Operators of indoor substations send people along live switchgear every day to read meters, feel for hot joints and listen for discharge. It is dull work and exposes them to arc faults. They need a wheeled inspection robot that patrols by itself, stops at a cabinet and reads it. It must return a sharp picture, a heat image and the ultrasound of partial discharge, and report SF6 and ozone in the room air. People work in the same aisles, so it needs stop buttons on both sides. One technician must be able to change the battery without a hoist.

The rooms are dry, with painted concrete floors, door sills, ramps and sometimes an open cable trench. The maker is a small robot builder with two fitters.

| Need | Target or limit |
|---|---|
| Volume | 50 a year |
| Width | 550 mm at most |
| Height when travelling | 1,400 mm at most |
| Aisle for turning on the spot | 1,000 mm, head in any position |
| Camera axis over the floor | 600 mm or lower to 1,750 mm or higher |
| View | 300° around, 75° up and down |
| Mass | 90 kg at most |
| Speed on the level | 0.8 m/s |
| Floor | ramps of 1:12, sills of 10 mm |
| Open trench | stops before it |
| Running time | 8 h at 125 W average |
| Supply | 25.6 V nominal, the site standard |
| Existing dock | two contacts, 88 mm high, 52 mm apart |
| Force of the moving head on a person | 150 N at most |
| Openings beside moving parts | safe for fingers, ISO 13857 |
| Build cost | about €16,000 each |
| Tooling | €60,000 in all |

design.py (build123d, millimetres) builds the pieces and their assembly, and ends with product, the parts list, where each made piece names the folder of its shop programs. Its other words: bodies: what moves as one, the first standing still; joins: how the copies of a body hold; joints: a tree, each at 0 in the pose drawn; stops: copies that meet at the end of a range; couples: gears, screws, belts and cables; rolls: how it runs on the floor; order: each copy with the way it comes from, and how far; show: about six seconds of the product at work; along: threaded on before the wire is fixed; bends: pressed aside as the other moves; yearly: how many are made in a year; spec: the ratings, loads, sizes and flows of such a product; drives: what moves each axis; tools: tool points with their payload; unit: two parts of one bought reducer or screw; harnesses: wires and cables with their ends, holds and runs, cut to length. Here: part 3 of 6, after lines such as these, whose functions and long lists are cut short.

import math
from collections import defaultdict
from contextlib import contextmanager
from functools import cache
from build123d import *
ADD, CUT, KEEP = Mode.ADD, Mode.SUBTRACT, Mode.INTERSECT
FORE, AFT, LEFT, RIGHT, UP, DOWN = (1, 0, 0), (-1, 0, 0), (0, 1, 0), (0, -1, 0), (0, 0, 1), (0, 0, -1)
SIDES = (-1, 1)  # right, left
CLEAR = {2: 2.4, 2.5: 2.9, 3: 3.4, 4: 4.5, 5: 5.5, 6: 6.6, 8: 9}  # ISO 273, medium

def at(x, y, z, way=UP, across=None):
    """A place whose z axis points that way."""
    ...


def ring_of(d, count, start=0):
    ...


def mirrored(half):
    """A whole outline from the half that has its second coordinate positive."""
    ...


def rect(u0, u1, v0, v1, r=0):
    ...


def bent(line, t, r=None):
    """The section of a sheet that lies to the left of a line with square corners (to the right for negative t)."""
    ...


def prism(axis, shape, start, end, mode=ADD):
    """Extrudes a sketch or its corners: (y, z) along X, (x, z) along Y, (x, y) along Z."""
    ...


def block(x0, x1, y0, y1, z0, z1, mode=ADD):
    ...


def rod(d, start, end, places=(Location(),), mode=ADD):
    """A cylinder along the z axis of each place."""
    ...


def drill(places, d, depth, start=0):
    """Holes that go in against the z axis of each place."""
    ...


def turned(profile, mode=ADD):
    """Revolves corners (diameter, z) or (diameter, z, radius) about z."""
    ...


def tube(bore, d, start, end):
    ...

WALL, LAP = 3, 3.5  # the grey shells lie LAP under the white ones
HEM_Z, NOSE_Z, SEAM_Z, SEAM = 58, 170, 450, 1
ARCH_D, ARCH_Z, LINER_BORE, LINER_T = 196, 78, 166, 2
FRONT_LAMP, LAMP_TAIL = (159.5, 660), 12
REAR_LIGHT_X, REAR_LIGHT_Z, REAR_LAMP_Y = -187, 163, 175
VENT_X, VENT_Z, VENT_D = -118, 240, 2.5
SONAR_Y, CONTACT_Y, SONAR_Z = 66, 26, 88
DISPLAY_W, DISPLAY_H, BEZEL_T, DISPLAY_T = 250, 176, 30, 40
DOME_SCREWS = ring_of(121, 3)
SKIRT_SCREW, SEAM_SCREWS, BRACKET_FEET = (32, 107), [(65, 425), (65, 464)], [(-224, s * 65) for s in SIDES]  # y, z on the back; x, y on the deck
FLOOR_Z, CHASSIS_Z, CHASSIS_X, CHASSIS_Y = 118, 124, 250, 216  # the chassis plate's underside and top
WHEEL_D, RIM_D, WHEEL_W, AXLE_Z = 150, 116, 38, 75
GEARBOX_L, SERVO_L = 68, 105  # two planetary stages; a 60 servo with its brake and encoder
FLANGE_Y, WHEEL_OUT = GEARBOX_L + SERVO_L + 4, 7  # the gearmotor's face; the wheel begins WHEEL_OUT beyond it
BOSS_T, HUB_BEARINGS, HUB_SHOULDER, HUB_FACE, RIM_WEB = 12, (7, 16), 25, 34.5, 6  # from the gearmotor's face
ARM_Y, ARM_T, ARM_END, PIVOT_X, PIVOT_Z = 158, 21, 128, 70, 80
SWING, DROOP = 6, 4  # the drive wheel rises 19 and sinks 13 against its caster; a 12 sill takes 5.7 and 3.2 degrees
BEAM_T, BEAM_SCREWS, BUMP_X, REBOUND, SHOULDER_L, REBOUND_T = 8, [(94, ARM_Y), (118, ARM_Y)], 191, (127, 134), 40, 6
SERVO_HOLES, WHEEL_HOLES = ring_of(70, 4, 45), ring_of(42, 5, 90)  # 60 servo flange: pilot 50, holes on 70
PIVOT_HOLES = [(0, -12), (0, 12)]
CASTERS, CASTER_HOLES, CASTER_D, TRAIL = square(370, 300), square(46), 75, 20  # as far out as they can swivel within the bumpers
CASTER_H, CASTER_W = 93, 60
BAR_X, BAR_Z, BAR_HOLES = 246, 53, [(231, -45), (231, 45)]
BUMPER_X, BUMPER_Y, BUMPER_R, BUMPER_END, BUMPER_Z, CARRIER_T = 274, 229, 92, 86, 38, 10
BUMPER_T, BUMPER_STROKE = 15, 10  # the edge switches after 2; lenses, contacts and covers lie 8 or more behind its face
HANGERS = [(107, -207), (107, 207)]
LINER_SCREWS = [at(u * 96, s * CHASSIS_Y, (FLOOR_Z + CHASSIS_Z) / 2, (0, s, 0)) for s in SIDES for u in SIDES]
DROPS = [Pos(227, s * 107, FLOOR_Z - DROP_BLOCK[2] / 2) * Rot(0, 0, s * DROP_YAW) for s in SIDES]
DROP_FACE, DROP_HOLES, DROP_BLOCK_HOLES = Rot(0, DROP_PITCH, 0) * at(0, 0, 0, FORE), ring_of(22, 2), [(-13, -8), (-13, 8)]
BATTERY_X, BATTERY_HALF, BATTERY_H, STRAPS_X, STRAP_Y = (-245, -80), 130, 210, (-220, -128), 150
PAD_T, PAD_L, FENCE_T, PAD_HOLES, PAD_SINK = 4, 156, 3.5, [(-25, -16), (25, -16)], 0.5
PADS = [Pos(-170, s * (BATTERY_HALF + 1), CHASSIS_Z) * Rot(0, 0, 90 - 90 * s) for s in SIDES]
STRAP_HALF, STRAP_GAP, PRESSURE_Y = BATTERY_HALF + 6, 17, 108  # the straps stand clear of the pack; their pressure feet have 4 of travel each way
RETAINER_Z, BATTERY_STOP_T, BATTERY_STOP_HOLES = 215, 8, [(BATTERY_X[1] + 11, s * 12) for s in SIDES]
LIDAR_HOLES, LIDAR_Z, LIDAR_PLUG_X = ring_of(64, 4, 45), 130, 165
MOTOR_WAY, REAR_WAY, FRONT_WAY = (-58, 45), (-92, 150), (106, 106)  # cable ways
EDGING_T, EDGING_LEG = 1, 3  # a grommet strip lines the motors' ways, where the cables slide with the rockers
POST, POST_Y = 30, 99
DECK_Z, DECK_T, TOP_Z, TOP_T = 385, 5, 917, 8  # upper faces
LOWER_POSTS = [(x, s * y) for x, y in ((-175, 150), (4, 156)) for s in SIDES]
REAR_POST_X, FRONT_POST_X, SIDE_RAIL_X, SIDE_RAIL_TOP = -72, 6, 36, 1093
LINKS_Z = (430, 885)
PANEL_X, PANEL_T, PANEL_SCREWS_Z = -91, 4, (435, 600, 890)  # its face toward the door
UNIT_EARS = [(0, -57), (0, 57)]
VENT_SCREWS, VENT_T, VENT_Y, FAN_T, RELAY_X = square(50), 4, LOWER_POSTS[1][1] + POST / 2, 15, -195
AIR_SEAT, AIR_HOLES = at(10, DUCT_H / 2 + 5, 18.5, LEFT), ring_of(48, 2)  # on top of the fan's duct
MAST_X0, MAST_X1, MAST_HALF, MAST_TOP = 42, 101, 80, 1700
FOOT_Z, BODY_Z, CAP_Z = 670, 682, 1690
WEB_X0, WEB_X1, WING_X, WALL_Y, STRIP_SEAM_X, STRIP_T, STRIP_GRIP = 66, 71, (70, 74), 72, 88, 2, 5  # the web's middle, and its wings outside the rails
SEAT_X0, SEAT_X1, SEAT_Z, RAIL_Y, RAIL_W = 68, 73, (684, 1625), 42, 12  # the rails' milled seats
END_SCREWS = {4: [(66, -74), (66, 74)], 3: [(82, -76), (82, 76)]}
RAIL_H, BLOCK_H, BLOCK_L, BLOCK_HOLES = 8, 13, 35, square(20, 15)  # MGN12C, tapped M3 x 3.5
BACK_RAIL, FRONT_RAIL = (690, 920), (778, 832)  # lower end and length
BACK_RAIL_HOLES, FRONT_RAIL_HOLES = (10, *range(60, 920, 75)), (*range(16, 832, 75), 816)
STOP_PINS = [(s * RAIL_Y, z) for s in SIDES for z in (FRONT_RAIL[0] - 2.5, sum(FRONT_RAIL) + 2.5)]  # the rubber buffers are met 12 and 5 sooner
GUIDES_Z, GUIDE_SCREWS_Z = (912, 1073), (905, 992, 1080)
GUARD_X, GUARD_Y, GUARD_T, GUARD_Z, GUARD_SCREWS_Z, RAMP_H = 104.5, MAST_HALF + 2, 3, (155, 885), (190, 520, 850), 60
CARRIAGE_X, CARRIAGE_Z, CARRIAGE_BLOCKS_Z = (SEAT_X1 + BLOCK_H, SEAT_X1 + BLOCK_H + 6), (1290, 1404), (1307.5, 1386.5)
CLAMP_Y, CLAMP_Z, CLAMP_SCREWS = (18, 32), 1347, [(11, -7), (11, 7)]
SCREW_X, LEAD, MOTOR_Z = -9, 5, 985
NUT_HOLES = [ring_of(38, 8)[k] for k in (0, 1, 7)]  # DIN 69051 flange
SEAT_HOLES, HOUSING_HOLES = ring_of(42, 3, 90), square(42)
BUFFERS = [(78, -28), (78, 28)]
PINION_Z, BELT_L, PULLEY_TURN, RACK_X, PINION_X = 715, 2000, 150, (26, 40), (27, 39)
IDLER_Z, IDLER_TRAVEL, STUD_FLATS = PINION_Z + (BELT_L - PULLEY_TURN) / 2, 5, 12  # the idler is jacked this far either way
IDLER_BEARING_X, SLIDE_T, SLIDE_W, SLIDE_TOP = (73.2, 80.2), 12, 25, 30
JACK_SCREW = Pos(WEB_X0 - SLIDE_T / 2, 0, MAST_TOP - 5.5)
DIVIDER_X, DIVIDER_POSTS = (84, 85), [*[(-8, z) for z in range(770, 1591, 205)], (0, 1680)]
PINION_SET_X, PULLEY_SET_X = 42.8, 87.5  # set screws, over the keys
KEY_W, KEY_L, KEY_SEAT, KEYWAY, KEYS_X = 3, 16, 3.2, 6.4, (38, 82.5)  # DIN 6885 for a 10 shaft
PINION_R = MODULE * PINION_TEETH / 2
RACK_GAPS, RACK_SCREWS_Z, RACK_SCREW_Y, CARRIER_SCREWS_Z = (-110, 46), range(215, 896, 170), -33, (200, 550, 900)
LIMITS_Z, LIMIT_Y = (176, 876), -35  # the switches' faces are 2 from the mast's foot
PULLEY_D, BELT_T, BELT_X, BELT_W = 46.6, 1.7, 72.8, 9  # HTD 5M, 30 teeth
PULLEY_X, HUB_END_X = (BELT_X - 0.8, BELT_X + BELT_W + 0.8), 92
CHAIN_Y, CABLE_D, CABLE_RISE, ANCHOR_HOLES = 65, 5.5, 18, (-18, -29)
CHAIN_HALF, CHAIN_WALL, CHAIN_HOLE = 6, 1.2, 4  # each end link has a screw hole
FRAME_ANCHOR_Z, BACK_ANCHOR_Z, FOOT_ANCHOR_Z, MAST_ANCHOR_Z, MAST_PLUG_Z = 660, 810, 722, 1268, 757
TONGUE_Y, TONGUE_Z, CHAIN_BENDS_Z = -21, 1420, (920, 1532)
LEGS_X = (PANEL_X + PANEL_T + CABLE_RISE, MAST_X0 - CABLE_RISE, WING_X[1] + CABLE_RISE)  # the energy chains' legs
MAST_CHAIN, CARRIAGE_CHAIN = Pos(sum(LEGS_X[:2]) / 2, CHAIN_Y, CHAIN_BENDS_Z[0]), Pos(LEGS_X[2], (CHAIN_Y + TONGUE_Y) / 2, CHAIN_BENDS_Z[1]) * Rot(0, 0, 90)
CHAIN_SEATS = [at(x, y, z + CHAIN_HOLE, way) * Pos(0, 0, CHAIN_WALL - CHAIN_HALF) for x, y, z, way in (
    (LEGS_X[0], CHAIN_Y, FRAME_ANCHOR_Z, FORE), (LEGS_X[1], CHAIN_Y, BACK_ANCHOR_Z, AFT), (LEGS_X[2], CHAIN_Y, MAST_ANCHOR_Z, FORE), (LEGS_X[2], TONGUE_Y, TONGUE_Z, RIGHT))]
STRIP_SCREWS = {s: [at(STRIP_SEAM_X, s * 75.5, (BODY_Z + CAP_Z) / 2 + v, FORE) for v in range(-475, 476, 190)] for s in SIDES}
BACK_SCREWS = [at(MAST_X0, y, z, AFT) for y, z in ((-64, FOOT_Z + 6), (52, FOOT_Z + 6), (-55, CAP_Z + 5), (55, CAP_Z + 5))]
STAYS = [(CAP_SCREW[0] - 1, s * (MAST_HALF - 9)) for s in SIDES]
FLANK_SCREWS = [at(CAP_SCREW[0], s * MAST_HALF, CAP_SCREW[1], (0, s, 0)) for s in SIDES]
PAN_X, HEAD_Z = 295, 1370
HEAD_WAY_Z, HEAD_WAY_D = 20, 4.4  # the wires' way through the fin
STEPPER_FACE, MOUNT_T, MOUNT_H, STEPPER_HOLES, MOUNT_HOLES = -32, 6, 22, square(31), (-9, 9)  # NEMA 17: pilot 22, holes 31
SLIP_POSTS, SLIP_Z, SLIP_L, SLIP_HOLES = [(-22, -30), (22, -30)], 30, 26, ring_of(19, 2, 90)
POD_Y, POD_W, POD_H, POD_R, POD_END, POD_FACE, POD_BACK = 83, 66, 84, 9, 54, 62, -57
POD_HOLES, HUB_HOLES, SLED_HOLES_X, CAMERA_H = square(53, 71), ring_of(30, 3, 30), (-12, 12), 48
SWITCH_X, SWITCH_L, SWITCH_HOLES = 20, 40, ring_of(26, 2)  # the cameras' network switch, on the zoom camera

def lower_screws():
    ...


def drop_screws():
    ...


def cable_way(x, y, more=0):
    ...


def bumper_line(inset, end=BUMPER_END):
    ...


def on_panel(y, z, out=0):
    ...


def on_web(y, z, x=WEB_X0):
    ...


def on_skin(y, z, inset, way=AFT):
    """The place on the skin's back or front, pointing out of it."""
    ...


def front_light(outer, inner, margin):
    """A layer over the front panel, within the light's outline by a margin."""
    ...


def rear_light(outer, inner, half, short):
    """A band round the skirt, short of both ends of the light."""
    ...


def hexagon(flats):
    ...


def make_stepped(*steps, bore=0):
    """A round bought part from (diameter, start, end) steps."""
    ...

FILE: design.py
def make_shoulder_screw():
    with BuildPart() as part:  # ISO 7379
        add(make_stepped((6, -11, 0), (8, 0, SHOULDER_L), (13, SHOULDER_L, SHOULDER_L + 5.5)))
        prism("Z", hexagon(4), SHOULDER_L + 2.5, SHOULDER_L + 5.5, CUT)
    return part.part


def make_pressure_foot():
    with BuildPart() as part:
        add(make_stepped((20, 0, 5), (6, 5, 29)))
        prism("Z", hexagon(10), 5, 9)
    return part.part


def make_tie_mount():
    with BuildPart() as part:  # the cable lies along x
        block(-6, 6, -6, 6, 0, 1)
        block(-4, 4, -3, 3, 1, 4)
        block(-2, 2, -3, 3, 1, 2.8, CUT)
    return part.part


def make_grommet_strip():
    with BuildPart() as part:  # a channel, laid round the way's edge; without its butt joint and the slits in its legs
        prism("Z", cable_way(0, 0, EDGING_LEG), FLOOR_Z - EDGING_T, CHASSIS_Z + EDGING_T)
        prism("Z", cable_way(0, 0, EDGING_LEG), FLOOR_Z, CHASSIS_Z, CUT)
        prism("Z", cable_way(0, 0), FLOOR_Z, CHASSIS_Z)
        prism("Z", cable_way(0, 0, -EDGING_T), FLOOR_Z - EDGING_T, CHASSIS_Z + EDGING_T, CUT)
        fillet([e for face in part.faces().filter_by(Axis.Z) if not FLOOR_Z <= round(face.center().Z) <= CHASSIS_Z for e in face.inner_wires()[0].edges()], 0.8 * EDGING_T)
    return part.part


# ---------------------------------------------------------------- bought units
def servo_frame(start, end):
    prism("Z", mirrored([(-30, 13), (-13, 30), (13, 30), (30, 13)]), start, end)


def make_gearmotor():
    with BuildPart() as part:
        for start, end in ((-12, 0), (-GEARBOX_L, -50)):
            prism("Z", rect(-30, 30, -30, 30, 4), start, end)
        rod(58, -50, -12)
        servo_frame(-GEARBOX_L - SERVO_L, -GEARBOX_L)
        rod(50, 0, 3)
        drill([Pos(0, 0, 3)], 14.1, 23)
        rod(20.1, -20, -10, mode=CUT)
        drill([Pos(u, v) for u, v in SERVO_HOLES], 5, 12)
    return part.part


def make_gearmotor_shaft():
    with BuildPart() as part:
        turned([(0, -19.95), (20, -19.95), (20, -10.05), (14, -10.05), (14, 34.5), (13, 35), (0, 35)])
        block(4, 9, -2.49, 2.49, 10, 32)  # key DIN 6885 5 x 5
    return part.part


def make_lift_motor():
    with BuildPart() as part:
        prism("Z", rect(-30, 30, -30, 30, 4), -7, 0)
        servo_frame(-SERVO_L, -7)
        rod(50, 0, 3)
        drill([Pos(0, 0, 3)], 14.1, 23)
        drill([Pos(u, v) for u, v in SERVO_HOLES], CLEAR[5], 7)
    return part.part


def make_caster_plate():
    h, w = CASTER_H, CASTER_W / 2
    with BuildPart() as part:
        prism("Z", rect(-w, w, -w, w, 6), h - 3, h)
        add(make_stepped((44, h - 8, h - 3), (12, h - 14, h - 8), (22, h - 16.5, h - 14)))
        drill([Pos(u, v, h) for u, v in CASTER_HOLES], CLEAR[6], 3)
    return part.part


def make_caster_fork():
    z = CASTER_D / 2
    with BuildPart() as part:
        turned(tube(12.1, 46, CASTER_H - 13.9, CASTER_H - 8.05))
        for s in SIDES:
            prism("Y", [(15, CASTER_H - 11), (-15, CASTER_H - 11), (-TRAIL - 13, z - 9, 7), (-TRAIL + 8, z - 9, 7)], s * 13.5 - 1.2, s * 13.5 + 1.2)
        rod(8, -16.5, 16.5, [at(-TRAIL, 0, z, LEFT)])
    return part.part


def make_caster_wheel():
    with BuildPart() as part:
        turned([(8.1, -12), (CASTER_D, -12, 6), (CASTER_D, 12, 6), (8.1, 12)])
    return part.part


def make_bumper():
    with BuildPart() as part:
        prism("Z", bumper_line(0) + bumper_line(BUMPER_T)[::-1], BUMPER_Z, HEM_Z - 0.6)
        prism("Z", bumper_line(BUMPER_STROKE - 0.1, 80) + bumper_line(20, 80)[::-1], BAR_Z - CARRIER_T, BAR_Z, CUT)
    return part.part


def make_battery():
    with BuildPart() as part:  # its XT60 and data sockets lie flush in the lid
        prism("X", rect(-BATTERY_HALF, BATTERY_HALF, 0, BATTERY_H, 4), *BATTERY_X)
    return part.part


def make_lidar():
    with BuildPart() as part:
        turned([(0, 0), (88, 0), (88, 38, 2), (66, 38), (62, 83), (80, 83), (80, 88), (60, 95, 20), (0, 96)])
        drill([at(u, v, 0, DOWN) for u, v in LIDAR_HOLES], 4, 10)
    return part.part


def make_dome_camera():
    with BuildSketch() as half:
        with BuildLine():
            Polyline((0, 84), (0, 0), (65, 0), (65, 4), (56, 4), (51, 14))
            Spline((51, 14), (47, 46), (30, 73), (0, 84), tangents=((0, 1), (-1, 0)))
        make_face()
    with BuildPart() as part:
        revolve(Plane.XZ * half.sketch, Axis.Z)
        drill([Pos(x, y, 4) for x, y in DOME_SCREWS], 3.8, 4)
    return part.part


def make_box_unit(w, depth, fins=0):
    """A case 100 high on a plate with two ears; its sockets are in the lid."""
    with BuildPart() as part:
        prism("Z", rect(-w / 2, w / 2, -50, 50, 3), 0, depth)
        prism("Z", rect(-10, 10, -63, 63, 3), 0, 2)
        drill([Pos(u, v, 2) for u, v in UNIT_EARS], CLEAR[4], 2)
        for k in range(fins):
            u = (k - (fins - 1) / 2) * 7
            block(u - 2, u + 2, -16, 16, depth - 6, depth, CUT)
    return part.part


def make_din_rail():
    with BuildPart() as part:  # EN 60715, 35 x 7.5
        prism("Y", bent([(-17.5, 6.5), (-13.5, 6.5), (-13.5, 0), (13.5, 0), (13.5, 6.5), (17.5, 6.5)], 1, 0.5), -38, 38)
        drill([Pos(0, s * 30, 1) for s in SIDES], CLEAR[4], 1)
    return part.part


def make_safety_relay():
    with BuildPart() as part:
        block(-42, 42, -22.5, 22.5, 4.5, 85)
        block(-17.5, 17.5, -23, 23, 6.5, 7.5, CUT)
        block(-16.9, 16.9, -23, 23, 4, 6.5, CUT)
    return part.part


def make_lugged(w, h, t, holes, m, base=None):
    """A small sensor: a case with through holes."""
    with BuildPart() as part:
        prism("Z", rect(-w / 2, w / 2, -h / 2, h / 2, 2), 0, t)
        drill([Pos(u, v, t) for u, v in holes], CLEAR[m], t)
        if base:
            drill([Pos(u, v, t) for u, v in holes], 2 * m, t - base)
    return part.part


def make_fan():
    with BuildPart() as part:
        add(make_lugged(60, 60, FAN_T, VENT_SCREWS, 4))
        rod(56, 0, 15, mode=CUT)
        rod(26, 0, 15)
        with Locations(Pos(0, 0, 7.5)), PolarLocations(20, 7):
            Box(17, 14, 1, rotation=(40, 0, 0))
    return part.part


@cache
def make_front_strip():
    with BuildPart() as part:  # as it lies on the panel; its socket goes in through the cover
        add(front_light(LAP - 3.7, LAP - 2.3, 2.5))
        for d, end in ((5.6, 1.5), (3, 3)):
            rod(d, -LAMP_TAIL, end, [on_skin(*FRONT_LAMP, LAP, FORE)])
    return part.part


@cache
def make_rear_strip():
    with BuildPart() as part:
        add(rear_light(-1.7, -0.2, 4, 7))
        rod(5.6, -LAMP_TAIL, 1, [on_skin(REAR_LAMP_Y, REAR_LIGHT_Z, 0)])
    return part.part


def make_speaker():
    with BuildPart() as part:
        add(make_lugged(60, 60, 3, VENT_SCREWS, 4))
        turned([(0, -22), (32, -22), (32, -10), (52, 0), (0, 0)])
        turned([(0, -3), (18, -6), (50, 3), (0, 3)], CUT)
    return part.part


def make_rail(length, holes):
    with BuildPart() as part:  # MGN12, along y; of its holes, 25 apart, only those with screws are drawn
        block(-RAIL_W / 2, RAIL_W / 2, 0, length, 0, RAIL_H)
        for s in SIDES:
            block(s * 5, s * 6, 0, length, 4.5, 6.5, CUT)
        drill([Pos(0, y, RAIL_H) for y in holes], 3.5, RAIL_H)
        drill([Pos(0, y, RAIL_H) for y in holes], 6, 4.5)
    return part.part


def make_guide_block():
    with BuildPart() as part:
        block(-13.5, 13.5, -BLOCK_L / 2, BLOCK_L / 2, 3, BLOCK_H)
        block(-6.03, 6.03, -20, 20, 0, RAIL_H + 0.03, CUT)
        for s in SIDES:
            block(s * 5.03, s * 6.03, -BLOCK_L / 2, BLOCK_L / 2, 4.53, 6.47)
        drill([Pos(u, v, BLOCK_H) for u, v in BLOCK_HOLES], 3, 3.5)
    return part.part


def make_ball_nut():
    with BuildPart() as part:
        add(make_stepped((48, -10, 0), (28, 0, 32), bore=16.1))
        block(-30, 30, -20, 20, -10, 32, KEEP)
        drill([Pos(s * u, v) for u, v in NUT_HOLES for s in SIDES], CLEAR[5], 10)
    return part.part


def make_coupling():
    with BuildPart() as part:  # without its slits and two clamp screws
        turned([(10, 0), (30, 0), (30, 11), (26, 11), (26, 21), (30, 21), (30, 32), (14, 32), (14, 15), (10, 15)])
    return part.part


def pulley_rim():
    """z is the robot's x."""
    add(make_stepped((52, PULLEY_X[0], BELT_X - 0.1), (PULLEY_D, BELT_X - 0.1, BELT_X + BELT_W + 0.1), (52, BELT_X + BELT_W + 0.1, PULLEY_X[1])))


def make_drive_pulley():
    with BuildPart() as part:
        pulley_rim()
        rod(26, PULLEY_X[1], HUB_END_X)
        block(0, KEYWAY, -KEY_W / 2, KEY_W / 2, 0, HUB_END_X, CUT)
        drill([at(13, 0, PULLEY_SET_X, FORE)], 4, 10)
        rod(10, 0, HUB_END_X, mode=CUT)
    return part.part


def make_idler_pulley():
    x0, x1 = IDLER_BEARING_X
    with BuildPart() as part:  # its bearing lies between a shoulder and a groove for DIN 472 28
        pulley_rim()
        for d, start, end in ((25, *PULLEY_X), (28, x0, PULLEY_X[1]), (29.4, x1, x1 + 1.3)):
            rod(d, start, end, mode=CUT)
    return part.part


def make_belt():
    with BuildSketch() as band:  # its back, without the teeth
        with Locations((0, (PINION_Z + IDLER_Z) / 2)):
            SlotCenterToCenter(IDLER_Z - PINION_Z, PULLEY_D + 2 * BELT_T, 90)
            SlotCenterToCenter(IDLER_Z - PINION_Z, PULLEY_D, 90, mode=CUT)
    with BuildPart() as part:
        prism("X", band.sketch, BELT_X, BELT_X + BELT_W)
    return part.part


def make_chain(span, first, second, seats):
    """An energy chain, 12 square: legs of these lengths hang from a bend about the origin, in the xz plane. seats: of its two screws."""
    def band(half):
        r = span / 2
        return [(-r - half, -first), (-r - half, r + half, r + half - 0.01), (r + half, r + half, r + half - 0.01), (r + half, -second),
                (r - half, -second), (r - half, r - half, r - half - 0.01), (half - r, r - half, r - half - 0.01), (half - r, -first)]

    room = CHAIN_HALF - CHAIN_WALL
    with BuildPart() as part:
        prism("Y", band(CHAIN_HALF), -CHAIN_HALF, CHAIN_HALF)
        prism("Y", band(room), -room, room, CUT)
        with Locations(*[(s * span / 2, 0, -z) for s, leg in zip(SIDES, (first, second)) for z in range(10, int(leg) - 20, 20)]):
            Box(14, 2 * room, 11, mode=CUT)
        drill(seats, CLEAR[2.5], CHAIN_WALL)
        rod(5.5, 0, 2 * CHAIN_HALF, seats, CUT)
    return part.part


def make_stepper():
    with BuildPart() as part:
        prism("Z", mirrored([(-21, 17), (-17, 21), (17, 21), (21, 17)]), -34, 0)
        rod(22, 0, 2)
        block(21, 25, -7, 7, -33, -26)  # JST PH socket
        drill([Pos(0, 0, 2)], 5.1, 22)
        drill([Pos(u, v) for u, v in STEPPER_HOLES], 3, 5)
    return part.part


def make_stepper_shaft():
    with BuildPart() as part:
        rod(5, -19.9, 24)
        block(-3, -2, -3, 3, 6, 24, CUT)
    return part.part


def make_encoder_head(bore, holes, d):
    with BuildPart() as part:
        turned(tube(bore, 38, 0, 3))
        block(17, 26, -5, 5, 0, 3)
        drill([Pos(u, v, 3) for u, v in holes], d, 3)
    return part.part


def make_slip_ring():
    with BuildPart() as part:
        add(make_stepped((24, -2, 0), (12.5, 0, SLIP_L)))
        drill([Pos(0, 0, SLIP_L)], 7.1, 10)
        drill([Pos(u, v) for u, v in SLIP_HOLES], CLEAR[2], 2)
    return part.part


def make_camera(back, front, top_holes=()):
    with BuildPart() as part:
        prism("X", rect(-20, 20, -CAMERA_H / 2, CAMERA_H / 2, 3), back, front)
        rod(35, front, POD_END - 1, [at(0, 0, 0, FORE)])
        drill([at(POD_END - 1, 0, 0, FORE)], 29, 2)
        drill([at(x, 0, -CAMERA_H / 2, DOWN) for x in SLED_HOLES_X], 3, 8)
        for u, v in top_holes:
            drill([Pos(SWITCH_X + u, v, CAMERA_H / 2)], 2, 5)
    return part.part


def make_monitor():
    with BuildPart() as part:
        prism("Z", rect(-116.2, 116.2, -74.2, 74.2, 6), -BEZEL_T, -3)
    return part.part


def make_stop_button():
    with BuildPart() as part:
        turned([(0, -34), (21, -34), (21, -14), (22, -14), (22, 0), (29, 0), (29, 4), (20, 4), (20, 9), (33, 9), (33, 19, 4), (0, 20)])
    return part.part


def make_port_socket():
    with BuildPart() as part:
        block(-12, 12, -17, 17, -18, 0)
        for s, w in ((1, 6.2), (-1, 7.2)):
            block(-w, w, s * 10.5 - 2.4, s * 10.5 + 2.4, -10, 0, CUT)
        drill([Pos(u, 0) for u in (-8, 8)], 2, 6)
    return part.part

# ---------------------------------------------------------------- electrics
# Rails   BAT     25.6 V from the battery (20 to 29.2), 30 A fuse in the pack; its BMS reports charge, current and temperature on the CAN bus
#         DRIVE   BAT through the 40 A relay K1, which closes only after K4 and R10 have charged the drives' capacitors
#         MAIN    BAT through F5 (7.5 A) and K2, which the power button holds in: the computer (9 to 36 V) and the converter U6
#         HEAD    MAIN through F6 (1 A); the head board makes +12V (1 A, cameras and their switch) and +3V3 from it
#         +24V    regulated by U6, 60 W: router, AUX and LOGIC
#         AUX     +24V through F7 (2 A): lamps, fan, limit switches, safety relay, and the converters for +5V and +3V3 (1 A each)
#         LOGIC   +24V through F11 (2 A): the drives' controllers, encoders and brakes, which stay alive in a stop
# Stop    A stop button, a bumper or the lidar's near field makes the safety relay ramp the drives down. At rest, or after 0.7 s,
#         it drops STO1 and STO2, each of which takes the torque off all three drives and sets their brakes, and then opens K1 without load.
#         It does not start again while FEEDBACK shows DRIVE live, nor after a stop button until the reset button is pressed.
#         While a bumper is pressed it allows 0.05 m/s away from that bumper only.
# Creep   Each sonar holds its CLEAR line to the safety relay down while it sees 200 mm of free way; from 0.3 m/s the robot stops in 54.
#         Without both lines of the leading end, as on the way into the dock, the relay trips above 0.05 m/s. From that speed a bumper
#         needs 2 mm to switch, 1.5 of delay and 1.3 to brake, of the 8 by which it stands proud.
# Rescue  The brake release button, while it is held, opens both wheel brakes straight from BAT (F10), or from a charger in the jack.
# Dock    The ideal diode Q1 and U7, fed by the dock itself, lets its 8 A in through F8 (10 A) at a loss of 0.2 W, with the robot on or off,
#         and keeps the contacts dead; the controller reports a voltage on them away from the dock. The jack charges with 2 A through D4 and F9 (3 A).
# Limits  set in the drives: 0.94 m/s forward on the level with the mast down; 0.3 m/s with it raised, on ramps, in reverse and with anything
#         in the lidar's far field; 0.6 m/s2. A stop from full speed, at a drop too, runs at 1.6 m/s2, takes 305 mm and needs a friction of 0.35;
#         one from 0.3 m/s runs at 1 m/s2. Ramps to 1:12 (friction 0.4) and sills to 12 (0.65 from a standstill) are taken forward with the mast down.
#         Lift current: downward 0.05 N m, which with the mast's weight is 135 N at the head; upward 0.42 N m, 135 N too.
# Screens Each has its drain wire on a pin at both ends (SCREEN): to the cases of drive and motor, or of switch and camera; on both boards to the
#         ground plane, which every standoff bonds to the frame or the head's housing; through the mast's plug pair, and on two circuits of the slip ring.
# The CAN bus has 120 ohms on each board
# Wheel motors and brakes, their encoders    right and left servo drive (F1, F2, 10 A), harnesses "right motor", "right encoder" and the left ones
# Lift motor and brake, its encoder          mast servo drive (F3, 10 A), "mast motor" and "mast encoder"; limit switches: "limits", J16, on to that drive
# Pan and tilt steppers                      A4988 drivers A1 and A2 on the head board (F4, 1 A, from DRIVE), "pan motor", "slip ring" and "turret"
# Pan and tilt encoders, microphones         head board's controller, "pan encoder", "turret", "right microphone" and "left microphone"
# Sonars, drop and air sensors, bumpers      main board J6 and J7, "front loom" and "rear loom", with the lidar's fields, rear lamps, fan and horn
# Stop, reset and release buttons            main board J13 and J14, "right cover" and "left cover", with the front lamps; on to the safety relay by "safety"
# Power button, jack                         main board J15, "controls"
# Lidar, dome and head cameras               router, by Ethernet; both head cameras share a switch in the right pod, and screened pairs from there
CAN, PAIRS, STO, FIELDS = ["CANH", "CANL"], ["TXP", "TXN", "RXP", "RXN"], ["STO1", "STO2"], ["FIELD1", "FIELD2"]
HEAD_NETS = ["HEAD", "GND", "HEAD_DRIVE", "GND", *CAN, *PAIRS, "SCREEN"]
CLEARS = [f"{end}_CLEAR{k}" for end in ("FRONT", "REAR") for k in (1, 2)]


def coils(axis):
    return [f"{axis}_{end}" for end in ("1A", "1B", "2A", "2B")]


def loom_nets(end):
    sonars = [net for k in (1, 2) for net in ("+5V", "GND", f"{end}_SONAR{k}", f"{end}_CLEAR{k}")]
    drops = [net for k in (1, 2) for net in ("+5V", "GND", f"{end}_DROP{k}")]
    return [*sonars, *drops, f"{end}_EDGE", "GND", "AUX", "BLUE"]


def drive_nets(supply, *more):
    return [supply, "GND", *CAN, "LOGIC", *STO, *more]


MAIN_PINS = {"J1": ["GND", "BAT"], "J2": drive_nets("RIGHT", "RELEASE"), "J3": drive_nets("LEFT", "RELEASE"), "J4": drive_nets("MAST", "LIMIT1", "LIMIT2"),
             "J5": HEAD_NETS, "J6": [*loom_nets("FRONT"), "HORN", "HORN_RET", *FIELDS], "J7": [*loom_nets("REAR"), "AUX", "FAN", "+5V", "GND", "AIR_TX", "AIR_RX"],
             "J8": ["GND", "DOCK"], "J9": ["AUX", "GND", "S11", "S12", "S21", "S22", "FRONT_EDGE", "REAR_EDGE", "GND", *FIELDS, "RESET", "FEEDBACK", "SAFE", *STO, *CAN, *CLEARS],
             "J10": ["MAIN", "GND", *CAN, "HORN", "HORN_RET"], "J11": ["+24V", "GND"], "J12": [*PAIRS[:3], "", "", PAIRS[3]],
             "J13": ["S11", "S1_LINK", "S21", "S2_LINK", "AUX", "BLUE"], "J14": ["S1_LINK", "S12", "S2_LINK", "S22", "AUX", "BLUE", "AUX", "RESET", "KEY", "RELEASE"],
             "J15": ["KEY", "ON", "AUX", "GND", "JACK", "GND"], "J16": ["AUX", "GND", "LIMIT1", "AUX", "GND", "LIMIT2"], "J17": ["AUX", "BEACON"], "J18": [*CAN, "GND"]}
HEAD_CARD_PINS = {"J1": HEAD_NETS, "J2": [*coils("TILT"), "+3V3", "TILT_ANGLE"], "J3": coils("PAN"), "J4": ["+3V3", "GND", "PAN_ANGLE"],
                  "J5": ["+3V3", "GND", "EAR1"], "J6": ["+3V3", "GND", "EAR2"], "J7": ["+12V", "GND", *PAIRS[:2], "SCREEN", *PAIRS[2:], "SCREEN"]}

# ---------------------------------------------------------------- places, bodies and order of assembly
PLACES, BODIES, JOINS, JOINTS, STEPS = defaultdict(list), defaultdict(list, frame=[]), [], [], [[]]


def lay(piece, places, body="frame"):
    """Gives a piece more copies, and returns their names."""
    names = []
    for place in places if isinstance(places, list) else [places]:
        PLACES[piece].append(place)
        names.append(f"{piece}-{len(PLACES[piece])}")
    BODIES[body] += names
    return names


def numbers(vector):
    return [round(v, 3) + 0.0 for v in vector]


def axis_of(place, sign=1):
    return numbers(place.z_axis.direction * sign)


def put(names, way, travel=60, **more):
    """A step: way is where the copies come from, a list of moves from their place outward, or a word for what is laid in place."""
    how = {"in_place": way} if isinstance(way, str) else {"path": way} if isinstance(way[0], tuple) else {"from": list(way), "travel": travel}
    STEPS[-1].append({"put": names, **how, **more})


def fit(piece, places=Location(), way=UP, body="frame", travel=60, **joins):
    """Lays and puts copies; press=, glue=, snap= or clamp= names the copy that they are joined to."""
    names = lay(piece, places, body)
    put(names, way, travel)
    JOINS.extend([name, other, how] for name in names for how, other in joins.items())
    return names[0]


def screws(piece, places, body="frame", then=()):
    """then: the further moves, outward, of screws that go in from inside a housing."""
    length = float(piece.rpartition("x")[2]) + 2
    for way in dict.fromkeys(tuple(axis_of(p)) for p in places):
        fit(piece, [p for p in places if tuple(axis_of(p)) == way], [tuple(v * length for v in way), *then] if then else way, body, length)


def locked_screws(piece, places, body="frame"):
    """Screws on lock washers, 1 thick."""
    fit(f"Lock washer {piece.split()[-1].partition('x')[0]}", places, axis_of(places[0]), body, 5)
    screws(piece, [p * Pos(0, 0, 1) for p in places], body)


def cover_screws(piece, places, then=()):
    """Screws on wide washers, 1 thick, which spread their load on plastic."""
    for place in places:
        fit("Wide washer M4", place, [tuple(5 * v for v in axis_of(place)), *then])
    screws(piece, [p * Pos(0, 0, 1) for p in places], then=then)


def bearing(size, place, way, outer, inner, travel=40):
    put(lay(f"Bearing {size} outer", place, outer) + lay(f"Bearing {size} inner", place, inner), way, travel)


@contextmanager
def group(name, way, travel=100):
    STEPS.append([])
    yield
    steps = STEPS.pop()
    STEPS[-1].append({"group": name, "steps": steps})
    put(["@" + name], way, travel)


def joint(name, on, place, kind="hinge", **more):
    JOINTS.append({"name": name, "type": kind, "on": on, "moves": name, "at": numbers(place.position), "axis": axis_of(place), **more})


def over(place, spots, z=0, flip=False):
    return [place * Pos(u, v, z) * Rot(180 * flip, 0, 0) for u, v in spots]


def end_for_end(z0, z1):
    """The places of a piece on the right, turned over between these heights, and on the left, as it is drawn."""
    return [Pos(0, 0, z0 + z1) * Rot(180, 0, 0), Location()]


def flank(x, y, z, s):
    """A place on the right (s = -1) or left side, looking outward, with x forward."""
    return at(x, s * y, z, (0, s, 0))


HARNESSES = []
# Free lengths of each harness, from each end or hold to the next.
CUTS = {"battery": [100, 140, 90, 90, 105], "right drive": [135], "right motor": [23, 400], "left drive": [135], "left motor": [23, 400], "mast drive": [105],
        "mast motor": [100, 130], "computer": [105], "router": [75], "safety": [200, 60], "limits": [100, 130, 135, 145, 100, 140, 135, 80],
        "head network": [200], "computer network": [175], "right cover": [60, 200, 110, 140, 100], "left cover": [60, 180, 110, 155, 100, 110, 100],
        "controls": [65, 44, 75, 75], "USB-A lead": [170], "HDMI lead": [145],
        "front loom": [75, 95, 90, 130, 120, 95, 100, 110, 85, 190, 100, 120, 155, 70, 55, 75, 95, 75],
        "rear loom": [75, 95, 90, 135, 120, 190, 95, 190, 100, 120, 155, 70, 54, 70, 95, 100, 130, 110, 85],
        "lidar network": [175, 110, 110, 360, 90, 105, 100], "dome network": [130, 260], "beacon": [225, 245], "monitor": [195],
        "turret": [79, 115, 80, 105, 45, 130, 145, 155, 80], "chain cable": [205, 530, 38], "head cable": [34, 198, 141, 133, 133, 145, 526, 7, 125], "slip ring": [115, 160],
        "pan motor": [70], "pan encoder": [125], "right microphone": [85], "left microphone": [85], "right encoder": [25, 420], "left encoder": [25, 410],
        "mast encoder": [105, 185]}
PAIR = "pair"  # as a wire's size: one core of a screened twisted pair, or its drain wire
FROM_BOARD, TO_BOARD = {"SCREEN": "GND>SCREEN"}, {"SCREEN": "SCREEN>GND"}  # on a board, a drain wire's pin stands in the ground plane
THREADED = {"fitted_in_place": True}  # the plug goes on after its wires are threaded
MARKS = ("white", "yellow", "green", "blue", "orange", "grey", "brown", "violet")


def plug(card, ref):
    return {"board": f"{card}-1", "ref": ref, "keyed": "label", "nets": (MAIN_PINS if card == "Main board" else HEAD_CARD_PINS)[ref]}


def socket(on, place, by="lead", nets=(), size="AWG26", amps=0.1, **more):
    """A harness end on a bought unit; it comes out along the place's z, with its pins along x. size and amps may go pin by pin."""
    each = lambda value: value if isinstance(value, list) else [value] * len(nets)
    return {"on": on, "by": by, "at": numbers(place.position), "out": axis_of(place), "row": numbers(place.x_axis.direction),
            "nets": nets, "wires": list(zip(nets, each(size), each(amps))), **more}


def tie(on, place, rise=7, body="frame", path=None):
    """Sticks a mount to that copy, and ties the bundle to it along the place's x."""
    mount = fit("Tie mount", place, path or axis_of(place), body, 8, glue=on)
    return {"tie": mount, "at": numbers((place * Pos(0, 0, rise)).position), "along": numbers(place.x_axis.direction)}


def cable(kind, d, wires):
    """These wires as the cores of one cable."""
    (start, _), (end, _) = wires[0][1].split("."), wires[0][2].split(".")
    return {"kind": kind, "d": d, "from": start, "to": end, "cores": [[net, a.split(".")[1], b.split(".")[1], size.split()[-1], amps] for net, a, b, size, amps in wires]}


def harness(name, sources, ends, holds, runs, cables=()):
    """Laid after the last step so far. Each wire of the ends takes the first free pin of its net among the sources."""
    free, wires = [(net, f"{key}.{k}") for key, end in sources.items() for k, net in enumerate(end.get("nets", ()), 1)], []
    for key, end in ends.items():
        for k, (net, size, amps) in enumerate(end.get("wires", ()), 1):
            pin = free.pop([n for n, _ in free].index(net))[1]
            colour = "black" if "GND" in net else "red" if net[0] == "+" or net in ("BAT", "MAIN", "AUX", "DOCK", "RIGHT", "LEFT", "MAST") else MARKS[len(wires) % 8]
            label = FROM_BOARD.get(net, net) if "board" in sources[pin.split(".")[0]] else net
            wires.append([label, pin, f"{key}.{k}", f"{size} {'clear' if 'SCREEN' in net else colour}", amps])
    cores = [wire for wire in wires if wire[3].startswith(PAIR)]
    wires = [wire for wire in wires if wire not in cores]
    cables = [*cables, *[cable("1x2x0.05 screened twisted pair with drain wire, robot cable", 1.5, cores[k:k + 3]) for k in range(0, len(cores), 3)]]
    lengths = iter(CUTS.get(name, ()))
    for via in [run["via"] if isinstance(run, dict) else run for run in runs]:
        via[:-1] = [item for stop in via[:-1] for item in ([stop, next(lengths, 0)] if isinstance(stop, str) else [stop])]
    bare = {key: {k: v for k, v in end.items() if k not in ("nets", "wires")} for key, end in {**sources, **ends}.items()}
    HARNESSES.append({"name": name, "after": STEPS[-1][-1]["put"][-1], "ends": bare, "holds": holds, "runs": runs, "wires": wires, "cables": cables})


def patch(name, kind, d, a, b, holds, via, amps=0.3):
    """A ready-made cable."""
    harness(name, {"a": a}, {"b": b}, holds, [["a", *via, "b"]], [{"kind": kind, "d": d, "from": "a", "to": "b", "amps": amps}])


def in_head(x, y, z):
    return [PAN_X + x, y, HEAD_Z + z]


def braid(*via):
    return {"via": list(via), "cover": "braid"}


HANDS, ENDS, ORIGIN = {-1: "right", 1: "left"}, {"front": Location(), "rear": Rot(0, 0, 180)}, Location()

# Chassis: posts, bumpers, rear casters and the two rockers.
fit("Chassis plate")
fit("Grommet strip", [Pos(MOTOR_WAY[0], s * MOTOR_WAY[1]) for s in SIDES], "wound", glue="Chassis plate-1")
fit("Lower post", over(ORIGIN, LOWER_POSTS, CHASSIS_Z))
fit("Side rail", [Pos(SIDE_RAIL_X, s * POST_Y, CHASSIS_Z) for s in SIDES])
screws("Flat screw M8x25", lower_screws())
POST_OUT = POST_Y + POST / 2
VENT_NUTS = [flank(LOWER_POSTS[0][0], VENT_Y, VENT_Z + v, s) for s in SIDES for v in (-20, 20)]
RETAINER_NUTS = [at(x - POST / 2, y, RETAINER_Z, AFT) for x, y in LOWER_POSTS[:2]]
CARRIER_NUTS = [at(SIDE_RAIL_X, POST / 2 - POST_Y, z, LEFT) for z in CARRIER_SCREWS_Z]
GUIDE_NUTS, GUARD_NUTS = ([at(SIDE_RAIL_X + POST / 2, s * POST_Y, z, FORE) for s in SIDES for z in heights] for heights in (GUIDE_SCREWS_Z, GUARD_SCREWS_Z))
RAIL_NUTS, TOWER_NUTS = ([flank(x, POST_OUT, z, s) for s in SIDES for z in LINKS_Z] for x in (SIDE_RAIL_X, FRONT_POST_X))
PANEL_NUTS = [on_panel(s * POST_Y, z, -PANEL_T) for s in SIDES for z in PANEL_SCREWS_Z]


def slot_nuts(places, top):
    for z in sorted({p.position.Z for p in places}):
        fit("Slot nut", [p for p in places if p.position.Z == z], UP, travel=top - z + 10)


slot_nuts(VENT_NUTS + RETAINER_NUTS, DECK_Z)
slot_nuts(CARRIER_NUTS + GUIDE_NUTS + GUARD_NUTS + RAIL_NUTS, SIDE_RAIL_TOP)
for name, end in ENDS.items():
    with group(f"{name} sensor bar", DOWN):
        bar = fit("Sensor bar", end)
        fit("Clinch nut M4", over(end, BAR_HOLES, BAR_Z + 2), UP, travel=5, press=bar)
        fit("Clinch nut M4", over(end, BAR_HOLES, FLOOR_Z - 2, True), DOWN, travel=5, press=bar)
        web = end * at(BAR_X, 0, SONAR_Z, FORE)
        fit("Ultrasonic sensor", over(web, ring_of(2 * SONAR_Y, 2)), axis_of(web))
        fit("Panel nut M16", over(web, ring_of(2 * SONAR_Y, 2), -6), axis_of(web, -1))
        if name == "rear":
            for piece, z, side in (("Contact bush", 0, 1), ("Charging contact", 3, 1), ("Insulating washer", -4, -1), ("Nut M6", -9.2, -1), ("Nut M6", -15.4, -1)):
                fit(piece, over(web, ring_of(2 * CONTACT_Y, 2), z), axis_of(web, side))
            seats = [at(-BAR_X, s * SKIRT_SCREW[0], SKIRT_SCREW[1], AFT) for s in SIDES]
            fit("Clinch nut M4", [p * at(0, 0, -2, DOWN) for p in seats], FORE, travel=5, press=bar)
            fit("Standoff M4x12", seats, AFT)
    fit("Bumper post", over(end, HANGERS, BAR_Z), DOWN)
    screws("Flat screw M4x12", over(end, BAR_HOLES + HANGERS, CHASSIS_Z))
    for hand, place in zip(HANDS.values(), DROPS):
        face = end * place * DROP_FACE
        with group(f"{name} {hand} drop sensor", DOWN):
            fit("Drop block", end * place)
            fit("Drop sensor", face, axis_of(face))
            screws("Cap screw M3x10", over(face, DROP_HOLES, 4))
    screws("Flat screw M3x12", [end * p for p in drop_screws()])


def caster(k, body, screw):
    x, y = CASTERS[k - 1]
    put(lay("Caster plate", Pos(x, y), body) + lay("Caster fork", Pos(x, y), f"swivel {k}") + lay("Caster wheel", at(x - TRAIL, y, CASTER_D / 2, LEFT), f"caster {k}"), DOWN, 120)
    locked_screws(screw, over(Pos(x, y), CASTER_HOLES, CASTER_H - 3, True), body)
    joint(f"swivel {k}", body, at(x, y, CASTER_H - 11))
    joint(f"caster {k}", f"swivel {k}", at(x - TRAIL, y, CASTER_D / 2, LEFT))


for k, spot in enumerate(CASTERS[:2], 1):
    fit("Caster spacer", Pos(*spot), DOWN, travel=120)
    caster(k, "frame", "Button screw M6x35")
for k, (s, hand) in enumerate(HANDS.items(), 3):
    arm, wheel, axle, out, inward = f"{hand} arm", f"{hand} wheel", flank(0, FLANGE_Y, AXLE_Z, s), (0, s, 0), (0, -s, 0)
    rebound = Pos(REBOUND[0], s * REBOUND[1])
    joint(arm, "frame", at(PIVOT_X, s * ARM_Y, PIVOT_Z, LEFT), range=[-DROOP, SWING], holds_by="load")  # the floor under its two wheels sets it
    joint(wheel, arm, at(0, s * (FLANGE_Y + HUB_BEARINGS[1]), AXLE_Z, LEFT))
    fit("Bump stop", Pos(BUMP_X, CASTERS[k - 1][1], FLOOR_Z), DOWN, glue="Chassis plate-1")
    with group(f"{hand} wheel module", DOWN, 160):
        swing_arm = fit(f"Swing arm {hand}", Pos(0, s * FLANGE_Y, AXLE_Z), UP, arm)
        fit("Pivot bush", flank(PIVOT_X, ARM_Y + ARM_T / 2, PIVOT_Z, s) * Rot(180, 0, 0), inward, arm, press=swing_arm)
        for z in HUB_BEARINGS[::-1]:
            bearing(6905, axle * Pos(0, 0, z), inward, arm, wheel)
        fit("Wheel hub", axle, out, wheel)
        fit("Circlip 25", axle * Pos(0, 0, HUB_BEARINGS[0] - 1.2), inward, wheel)
        fit("Wheel spacer", axle * Pos(0, 0, 3), inward, arm)
        put(lay("Gearmotor", axle, arm) + lay("Gearmotor shaft", axle, wheel), inward)
        screws("Cap screw M5x20", over(axle, SERVO_HOLES, BOSS_T), arm)
        fit("Caster beam", Pos(0, 0, CASTER_H + BEAM_T / 2) * Rot(90 - 90 * s, 0, 0), UP, arm)
        screws("Cap screw M8x25", [Pos(x, s * y, CASTER_H + BEAM_T) for x, y in BEAM_SCREWS], arm)
        caster(k, arm, "Button screw M6x10")
        fit("Pivot block", Pos(PIVOT_X, s * ARM_Y, PIVOT_Z))
        pin = flank(PIVOT_X, ARM_Y + 20, PIVOT_Z, s) * Rot(180, 0, 0)
        fit("Pivot pin", pin, out)
        fit("E-clip 8", pin * Pos(0, 0, 40.25) * Rot(0, 0, 180), FORE, travel=20)
        with group(wheel, out):
            rim = fit("Wheel rim", axle * Pos(0, 0, WHEEL_OUT), out, wheel)
            fit("Tyre", axle * Pos(0, 0, WHEEL_OUT), out, wheel, glue=rim)
            fit("Hub cap", axle * Pos(0, 0, HUB_FACE + RIM_WEB), out, wheel, press=rim)
        screws("Wheel screw M5x12", over(axle, WHEEL_HOLES, HUB_FACE + RIM_WEB), wheel)
    screws("Cap screw M6x16", over(Pos(PIVOT_X, s * ARM_Y), PIVOT_HOLES, CHASSIS_Z))
    with group(f"{hand} rebound stop", DOWN, 120):
        fit("Shoulder screw", rebound * at(0, 0, FLOOR_Z, DOWN))
        backing = fit("Wide washer M8", rebound * Pos(0, 0, FLOOR_Z - SHOULDER_L), UP, travel=60)
        fit("Rebound washer", rebound * Pos(0, 0, FLOOR_Z - SHOULDER_L + 2), UP, travel=60, glue=backing)
    fit("Thin nut M6", rebound * Pos(0, 0, CHASSIS_Z))
    fit("Arch liner", Rot(0, 0, 90 - 90 * s), out)
screws("Button screw M3x8", [p * Pos(0, 0, LINER_T) for p in LINER_SCREWS])

# Battery bay, speaker and fan.
fit("Battery pad", PADS)
screws("Flat screw M3x10", [q for p in PADS for q in over(p, PAD_HOLES, PAD_T - PAD_SINK)])
PACK_TOP = CHASSIS_Z + PAD_T + BATTERY_H
for k, x in enumerate(STRAPS_X, 1):
    spots = [(x, s * PRESSURE_Y) for s in SIDES]
    with group(f"strap {k}", UP, 260):
        hoop = fit("Battery strap", Pos(x, 0, CHASSIS_Z))
        fit("Clinch nut M6", over(ORIGIN, spots, PACK_TOP + STRAP_GAP, True), DOWN, travel=5, press=hoop)
        fit("Pressure foot", over(ORIGIN, spots, PACK_TOP), DOWN, travel=30)
        fit("Thin nut M6", over(ORIGIN, spots, PACK_TOP + STRAP_GAP + 2), travel=15)
screws("Button screw M5x8", [Pos(x, s * STRAP_Y, CHASSIS_Z + 2) for x in STRAPS_X for s in SIDES])
fit("Battery stop", Pos(0, 0, CHASSIS_Z))
screws("Cap screw M5x12", over(ORIGIN, BATTERY_STOP_HOLES, CHASSIS_Z + BATTERY_STOP_T))
VENTS = [flank(VENT_X, VENT_Y + VENT_T, VENT_Z, s) for s in SIDES]
DUCT = VENTS[1] * Pos(0, 0, FAN_T) * Rot(0, 0, 180)
for vent, unit in zip(VENTS, ("Speaker", "Fan")):
    fit(f"{unit} plate", vent * Pos(0, 0, -VENT_T), axis_of(vent))
screws("Button screw M5x10", [p * Pos(0, 0, VENT_T) for p in VENT_NUTS])
fit("Speaker", VENTS[0], RIGHT)
screws("Button screw M4x8", over(VENTS[0], VENT_SCREWS, 3))
fit("Fan", VENTS[1], LEFT)
with group("intake", LEFT):
    fit("Fan duct", DUCT)
    fit("Air sensor", DUCT * AIR_SEAT)
    screws("Tapping screw 3.5x9.5", over(DUCT * AIR_SEAT, AIR_HOLES, 2))
screws("Cap screw M4x25", over(DUCT, VENT_SCREWS, 3))

# The lift's fixed parts: ball screw, buffers and rack.
with group("screw foot", UP):
    fit("Bearing seat", Pos(SCREW_X, 0, CHASSIS_Z))
    for z in (8, 0):
        bearing(6000, Pos(SCREW_X, 0, CHASSIS_Z + z), DOWN, "frame", "ball screw")
screws("Cap screw M4x10", over(Pos(SCREW_X, 0), SEAT_HOLES, CHASSIS_Z + 5))
put(lay("Ball screw", Pos(SCREW_X, 0), "ball screw") + lay("Ball nut", Pos(SCREW_X, 0, FOOT_Z), "mast"), UP)
fit("Lower buffer", over(ORIGIN, BUFFERS, CHASSIS_Z))
LIMITS = [at(RACK_X[0] - 3, LIMIT_Y, z, AFT, RIGHT) for z in LIMITS_Z]
with group("rack", FORE, 25):
    fit("Rack carrier")
    fit("Rack", Pos(0, -PINION_R, PINION_Z), FORE)
    screws("Cap screw M4x12", [at(RACK_X[0] - 3, RACK_SCREW_Y, z, AFT) for z in RACK_SCREWS_Z])
    fit("Limit switch", LIMITS, AFT)
    screws("Cap screw M3x16", [p * Pos(6, s * 7, 13) for p in LIMITS for s in SIDES])
screws("Button screw M5x10", [p * Pos(0, 0, 3) for p in CARRIER_NUTS])


def anchor(x, z, way, grip, body):
    """Screws an anchor on, and returns the hold of the cable that is tied to it."""
    place = at(x, CHAIN_Y, z, way, LEFT if way == FORE else RIGHT)
    name = fit("Chain anchor", place, way, body, 30)
    screws(f"Button screw M4x{8 if grip < 2 else 10}", over(place, [(0, v) for v in ANCHOR_HOLES], -grip, True), body)
    return {"tie": name, "at": numbers((place * Pos(0, -7, CABLE_RISE)).position), "along": UP}


def rails(piece, places, holes):
    """The right rail is tightened against its shoulder, and the left one set parallel to it within 0.02 by a gauge that rides on it."""
    fit(piece, places, axis_of(places[0]), "mast")
    screws("Cap screw M3x8", [p * Pos(0, v, RAIL_H - 4.5) for p in places for v in holes], "mast")


def mast_plug(out, mate):
    """One half of the plug pair on the mast's back."""
    return {"by": "Micro-Fit 2x6", "at": [LEGS_X[1], CHAIN_Y, MAST_PLUG_Z], "out": out, "row": FORE, "body": "mast", "mates": mate}


def chain_cable(start, end, labels):
    cores = [[labels.get(net, net), str(k), str(k), ("red", "black", *MARKS, "clear")[k - 1], 0.7 if k < 5 else 0.05] for k, net in enumerate(HEAD_NETS, 1)]
    return {"kind": "5x2x0.14 screened chain cable, twisted pairs, with drain wire", "d": CABLE_D, "from": start, "to": end, "cores": cores}


# The mast is built and wired on the bench, with its face off.
with group("mast", FORE, 150):
    fit("Mast body", body="mast")
    MAST_TIES = {key: anchor(WING_X[1], z, FORE, WING_X[1] - WING_X[0], "mast") for key, z in (("mast", MAST_ANCHOR_Z), ("foot", FOOT_ANCHOR_Z))}
    MAST_TIES |= {f"web{k}": tie("Mast body-1", at(WING_X[1], CHAIN_Y, FOOT_ANCHOR_Z + 132 * k, FORE, UP), 8, "mast") for k in (1, 2, 3)}
    rails("Front rail", [at(SEAT_X1, s * RAIL_Y, FRONT_RAIL[0], FORE) for s in SIDES], FRONT_RAIL_HOLES)
    TRANSFER, IDLER = at(0, 0, PINION_Z, FORE, DOWN), at(0, 0, IDLER_Z, FORE)
    with group("transfer seat", AFT):
        fit("Bearing seat", on_web(0, PINION_Z), AFT, "mast")
        for z in (8, 0):
            bearing(6000, on_web(0, PINION_Z) * Pos(0, 0, z), FORE, "mast", "pinion")
    screws("Cap screw M4x10", over(on_web(0, PINION_Z), SEAT_HOLES, 5), "mast")
    fit("Transfer shaft", TRANSFER, FORE, "pinion", 80)
    fit("Key 3x16", [TRANSFER * Pos(0, 0, x) for x in KEYS_X], [(0, 0, -5), (0, 15, 0)], "pinion")
    fit("Pinion", TRANSFER, AFT, "pinion")
    fit("Drive pulley", TRANSFER, FORE, "pinion")
    screws("Set screw M4x6", [at(x, 0, PINION_Z - KEY_SEAT - KEY_W - 6, DOWN) for x in (PINION_SET_X, PULLEY_SET_X)], "pinion")
    with group("idler", FORE):
        fit("Idler pulley", IDLER, FORE, "idler")
        bearing(6902, IDLER * Pos(0, 0, IDLER_BEARING_X[0]), FORE, "idler", "mast")
        fit("Bore circlip 28", IDLER * Pos(0, 0, IDLER_BEARING_X[1]), FORE, "idler")
        fit("Idler stud", IDLER, FORE, "mast")
        fit("Idler spacer", IDLER, AFT, "mast")
    fit("Idler slide", Pos(WEB_X0 - SLIDE_T / 2, 0, IDLER_Z), AFT, "mast")
    locked_screws("Cap screw M6x25", [on_web(0, IDLER_Z, WEB_X0 - SLIDE_T)], "mast")
    fit("Belt", way="wound", body="mast")  # looped over both pulleys with the idler let down; the jack screw then draws each strand to 100 N, and the stud is locked
    with group("divider", FORE):
        fit("Chain divider", body="mast")
        fit("Clinch standoff M4x14", [on_web(y, z, DIVIDER_X[1]) for y, z in DIVIDER_POSTS], FORE, "mast", 20, press="Chain divider-1")
    screws("Button screw M4x10", [on_web(y, z) for y, z in DIVIDER_POSTS], "mast")
    FRONT_BLOCKS = [at(SEAT_X1, s * RAIL_Y, z, FORE) for s in SIDES for z in CARRIAGE_BLOCKS_Z]
    with group("carriage", UP, 420):
        fit("Carriage", body="carriage")
        fit("Guide block", FRONT_BLOCKS, AFT, "carriage")
        locked_screws("Button screw M3x10", [q for p in FRONT_BLOCKS for q in over(p, BLOCK_HOLES, CARRIAGE_X[1] - SEAT_X1)], "carriage")
    fit("Belt clamp", Pos(0, 0, CLAMP_Z), FORE, "carriage")
    screws("Button screw M3x8", [at(CARRIAGE_X[1] + 3, y, CLAMP_Z + z, FORE) for y, z in CLAMP_SCREWS], "carriage")
    fit("Dowel 4x16", [at(SEAT_X0, y, z, FORE) for y, z in STOP_PINS], AFT, "mast", press="Mast body-1")
    fit("Carriage chain", CARRIAGE_CHAIN, "threaded", "mast")
    screws("Button screw M2.5x6", CHAIN_SEATS[2:3], "mast")
    screws("Button screw M2.5x6", CHAIN_SEATS[3:], "carriage")
    rails("Back rail", [on_web(s * RAIL_Y, BACK_RAIL[0], SEAT_X0) for s in SIDES], BACK_RAIL_HOLES)
    for z in GUIDES_Z:
        fit("Guide block", [on_web(s * RAIL_Y, z, SEAT_X0) for s in SIDES], UP, travel=760)
    GUIDE_X = SIDE_RAIL_X + POST / 2
    fit("Guide plate", [at(GUIDE_X + 4, 0, 0, AFT, RIGHT), at(GUIDE_X, 0, 0, FORE)], AFT)
    locked_screws("Cap screw M3x8", [at(GUIDE_X, s * RAIL_Y + u, z + v, AFT) for s in SIDES for z in GUIDES_Z for u, v in BLOCK_HOLES])
    fit("Mast foot", way=DOWN, body="mast")
    with group("mast cap", UP):
        fit("Mast cap", body="mast")
        fit("Cover stay", over(ORIGIN, STAYS), DOWN, "mast")
        screws("Flat screw M4x20", over(ORIGIN, STAYS, MAST_TOP), "mast")
    for m, spots in END_SCREWS.items():
        screws(f"Cap screw M{m}x20", over(ORIGIN, spots, FOOT_Z, True), "mast")
        screws(f"Flat screw M{m}x20", over(ORIGIN, spots, MAST_TOP), "mast")
    screws("Cap screw M5x40", [JACK_SCREW], "mast")
    with group("mast back", AFT):
        fit("Mast back", body="mast")
        CHAIN_TIES = {"back": anchor(MAST_X0, BACK_ANCHOR_Z, AFT, 1.5, "mast")}
        MAST_TIES["back"] = anchor(MAST_X0, FOOT_ANCHOR_Z, AFT, 1.5, "mast")
    screws("Button screw M3x8", BACK_SCREWS + FLANK_SCREWS, "mast")
    # The head's cable goes from the plug pair under the foot, up the open channel and through the carriage's chain. Its pairs stay twisted through the fin.
    harness("head cable", {"pair": mast_plug(DOWN, "chain cable.pair")},
            {"head": plug("Head board", "J1") | THREADED | {"after": "@head"},
             "strip": {"by": "strip", "at": [LEGS_X[2], TONGUE_Y, TONGUE_Z - 15], "along": DOWN, "body": "carriage"}},
            {**MAST_TIES, "carriage": {"tie": "Carriage-1", "at": [LEGS_X[2], TONGUE_Y, TONGUE_Z - 8], "along": UP}},
            [["pair", "back", [LEGS_X[1], CHAIN_Y, 670], [sum(LEGS_X[1:]) / 2, CHAIN_Y, 637], [LEGS_X[2], CHAIN_Y, 676], "foot", "web1", "web2", "web3", "mast"],
             {"via": ["mast", [LEGS_X[2], (CHAIN_Y + TONGUE_Y) / 2, CHAIN_BENDS_Z[1] + 43], "carriage"], "chain": True}, ["carriage", "strip"],
             ["strip", in_head(-205, -11, HEAD_WAY_Z + 1), *[in_head(x, 0, HEAD_WAY_Z) for x in (-199, -185, -163)], in_head(-146, -10, 24), "head"]],
            [chain_cable("pair", "strip", {})])
    HARNESSES[-1]["wires"] = [[TO_BOARD.get(net, net), f"strip.{a}", f"head.{b}", f"0.14 mm2 {colour}", amps] for net, a, b, colour, amps in HARNESSES[-1]["cables"][0]["cores"]]
    fit("Mast strip", end_for_end(BODY_Z, CAP_Z), FORE, "mast")
    screws("Cap screw M3x12", [p * Pos(0, 0, STRIP_GRIP) for s in SIDES for p in STRIP_SCREWS[s]], "mast")
# The play in the holes of guide plates, nut flange and both screw bearings is the lift's adjustment: they are tightened last, each with the nut run up to it.
screws("Cap screw M5x12", [p * Pos(0, 0, 4) for p in GUIDE_NUTS])
screws("Cap screw M5x20", over(Pos(SCREW_X, 0), NUT_HOLES, FOOT_Z - 10, True), "mast")
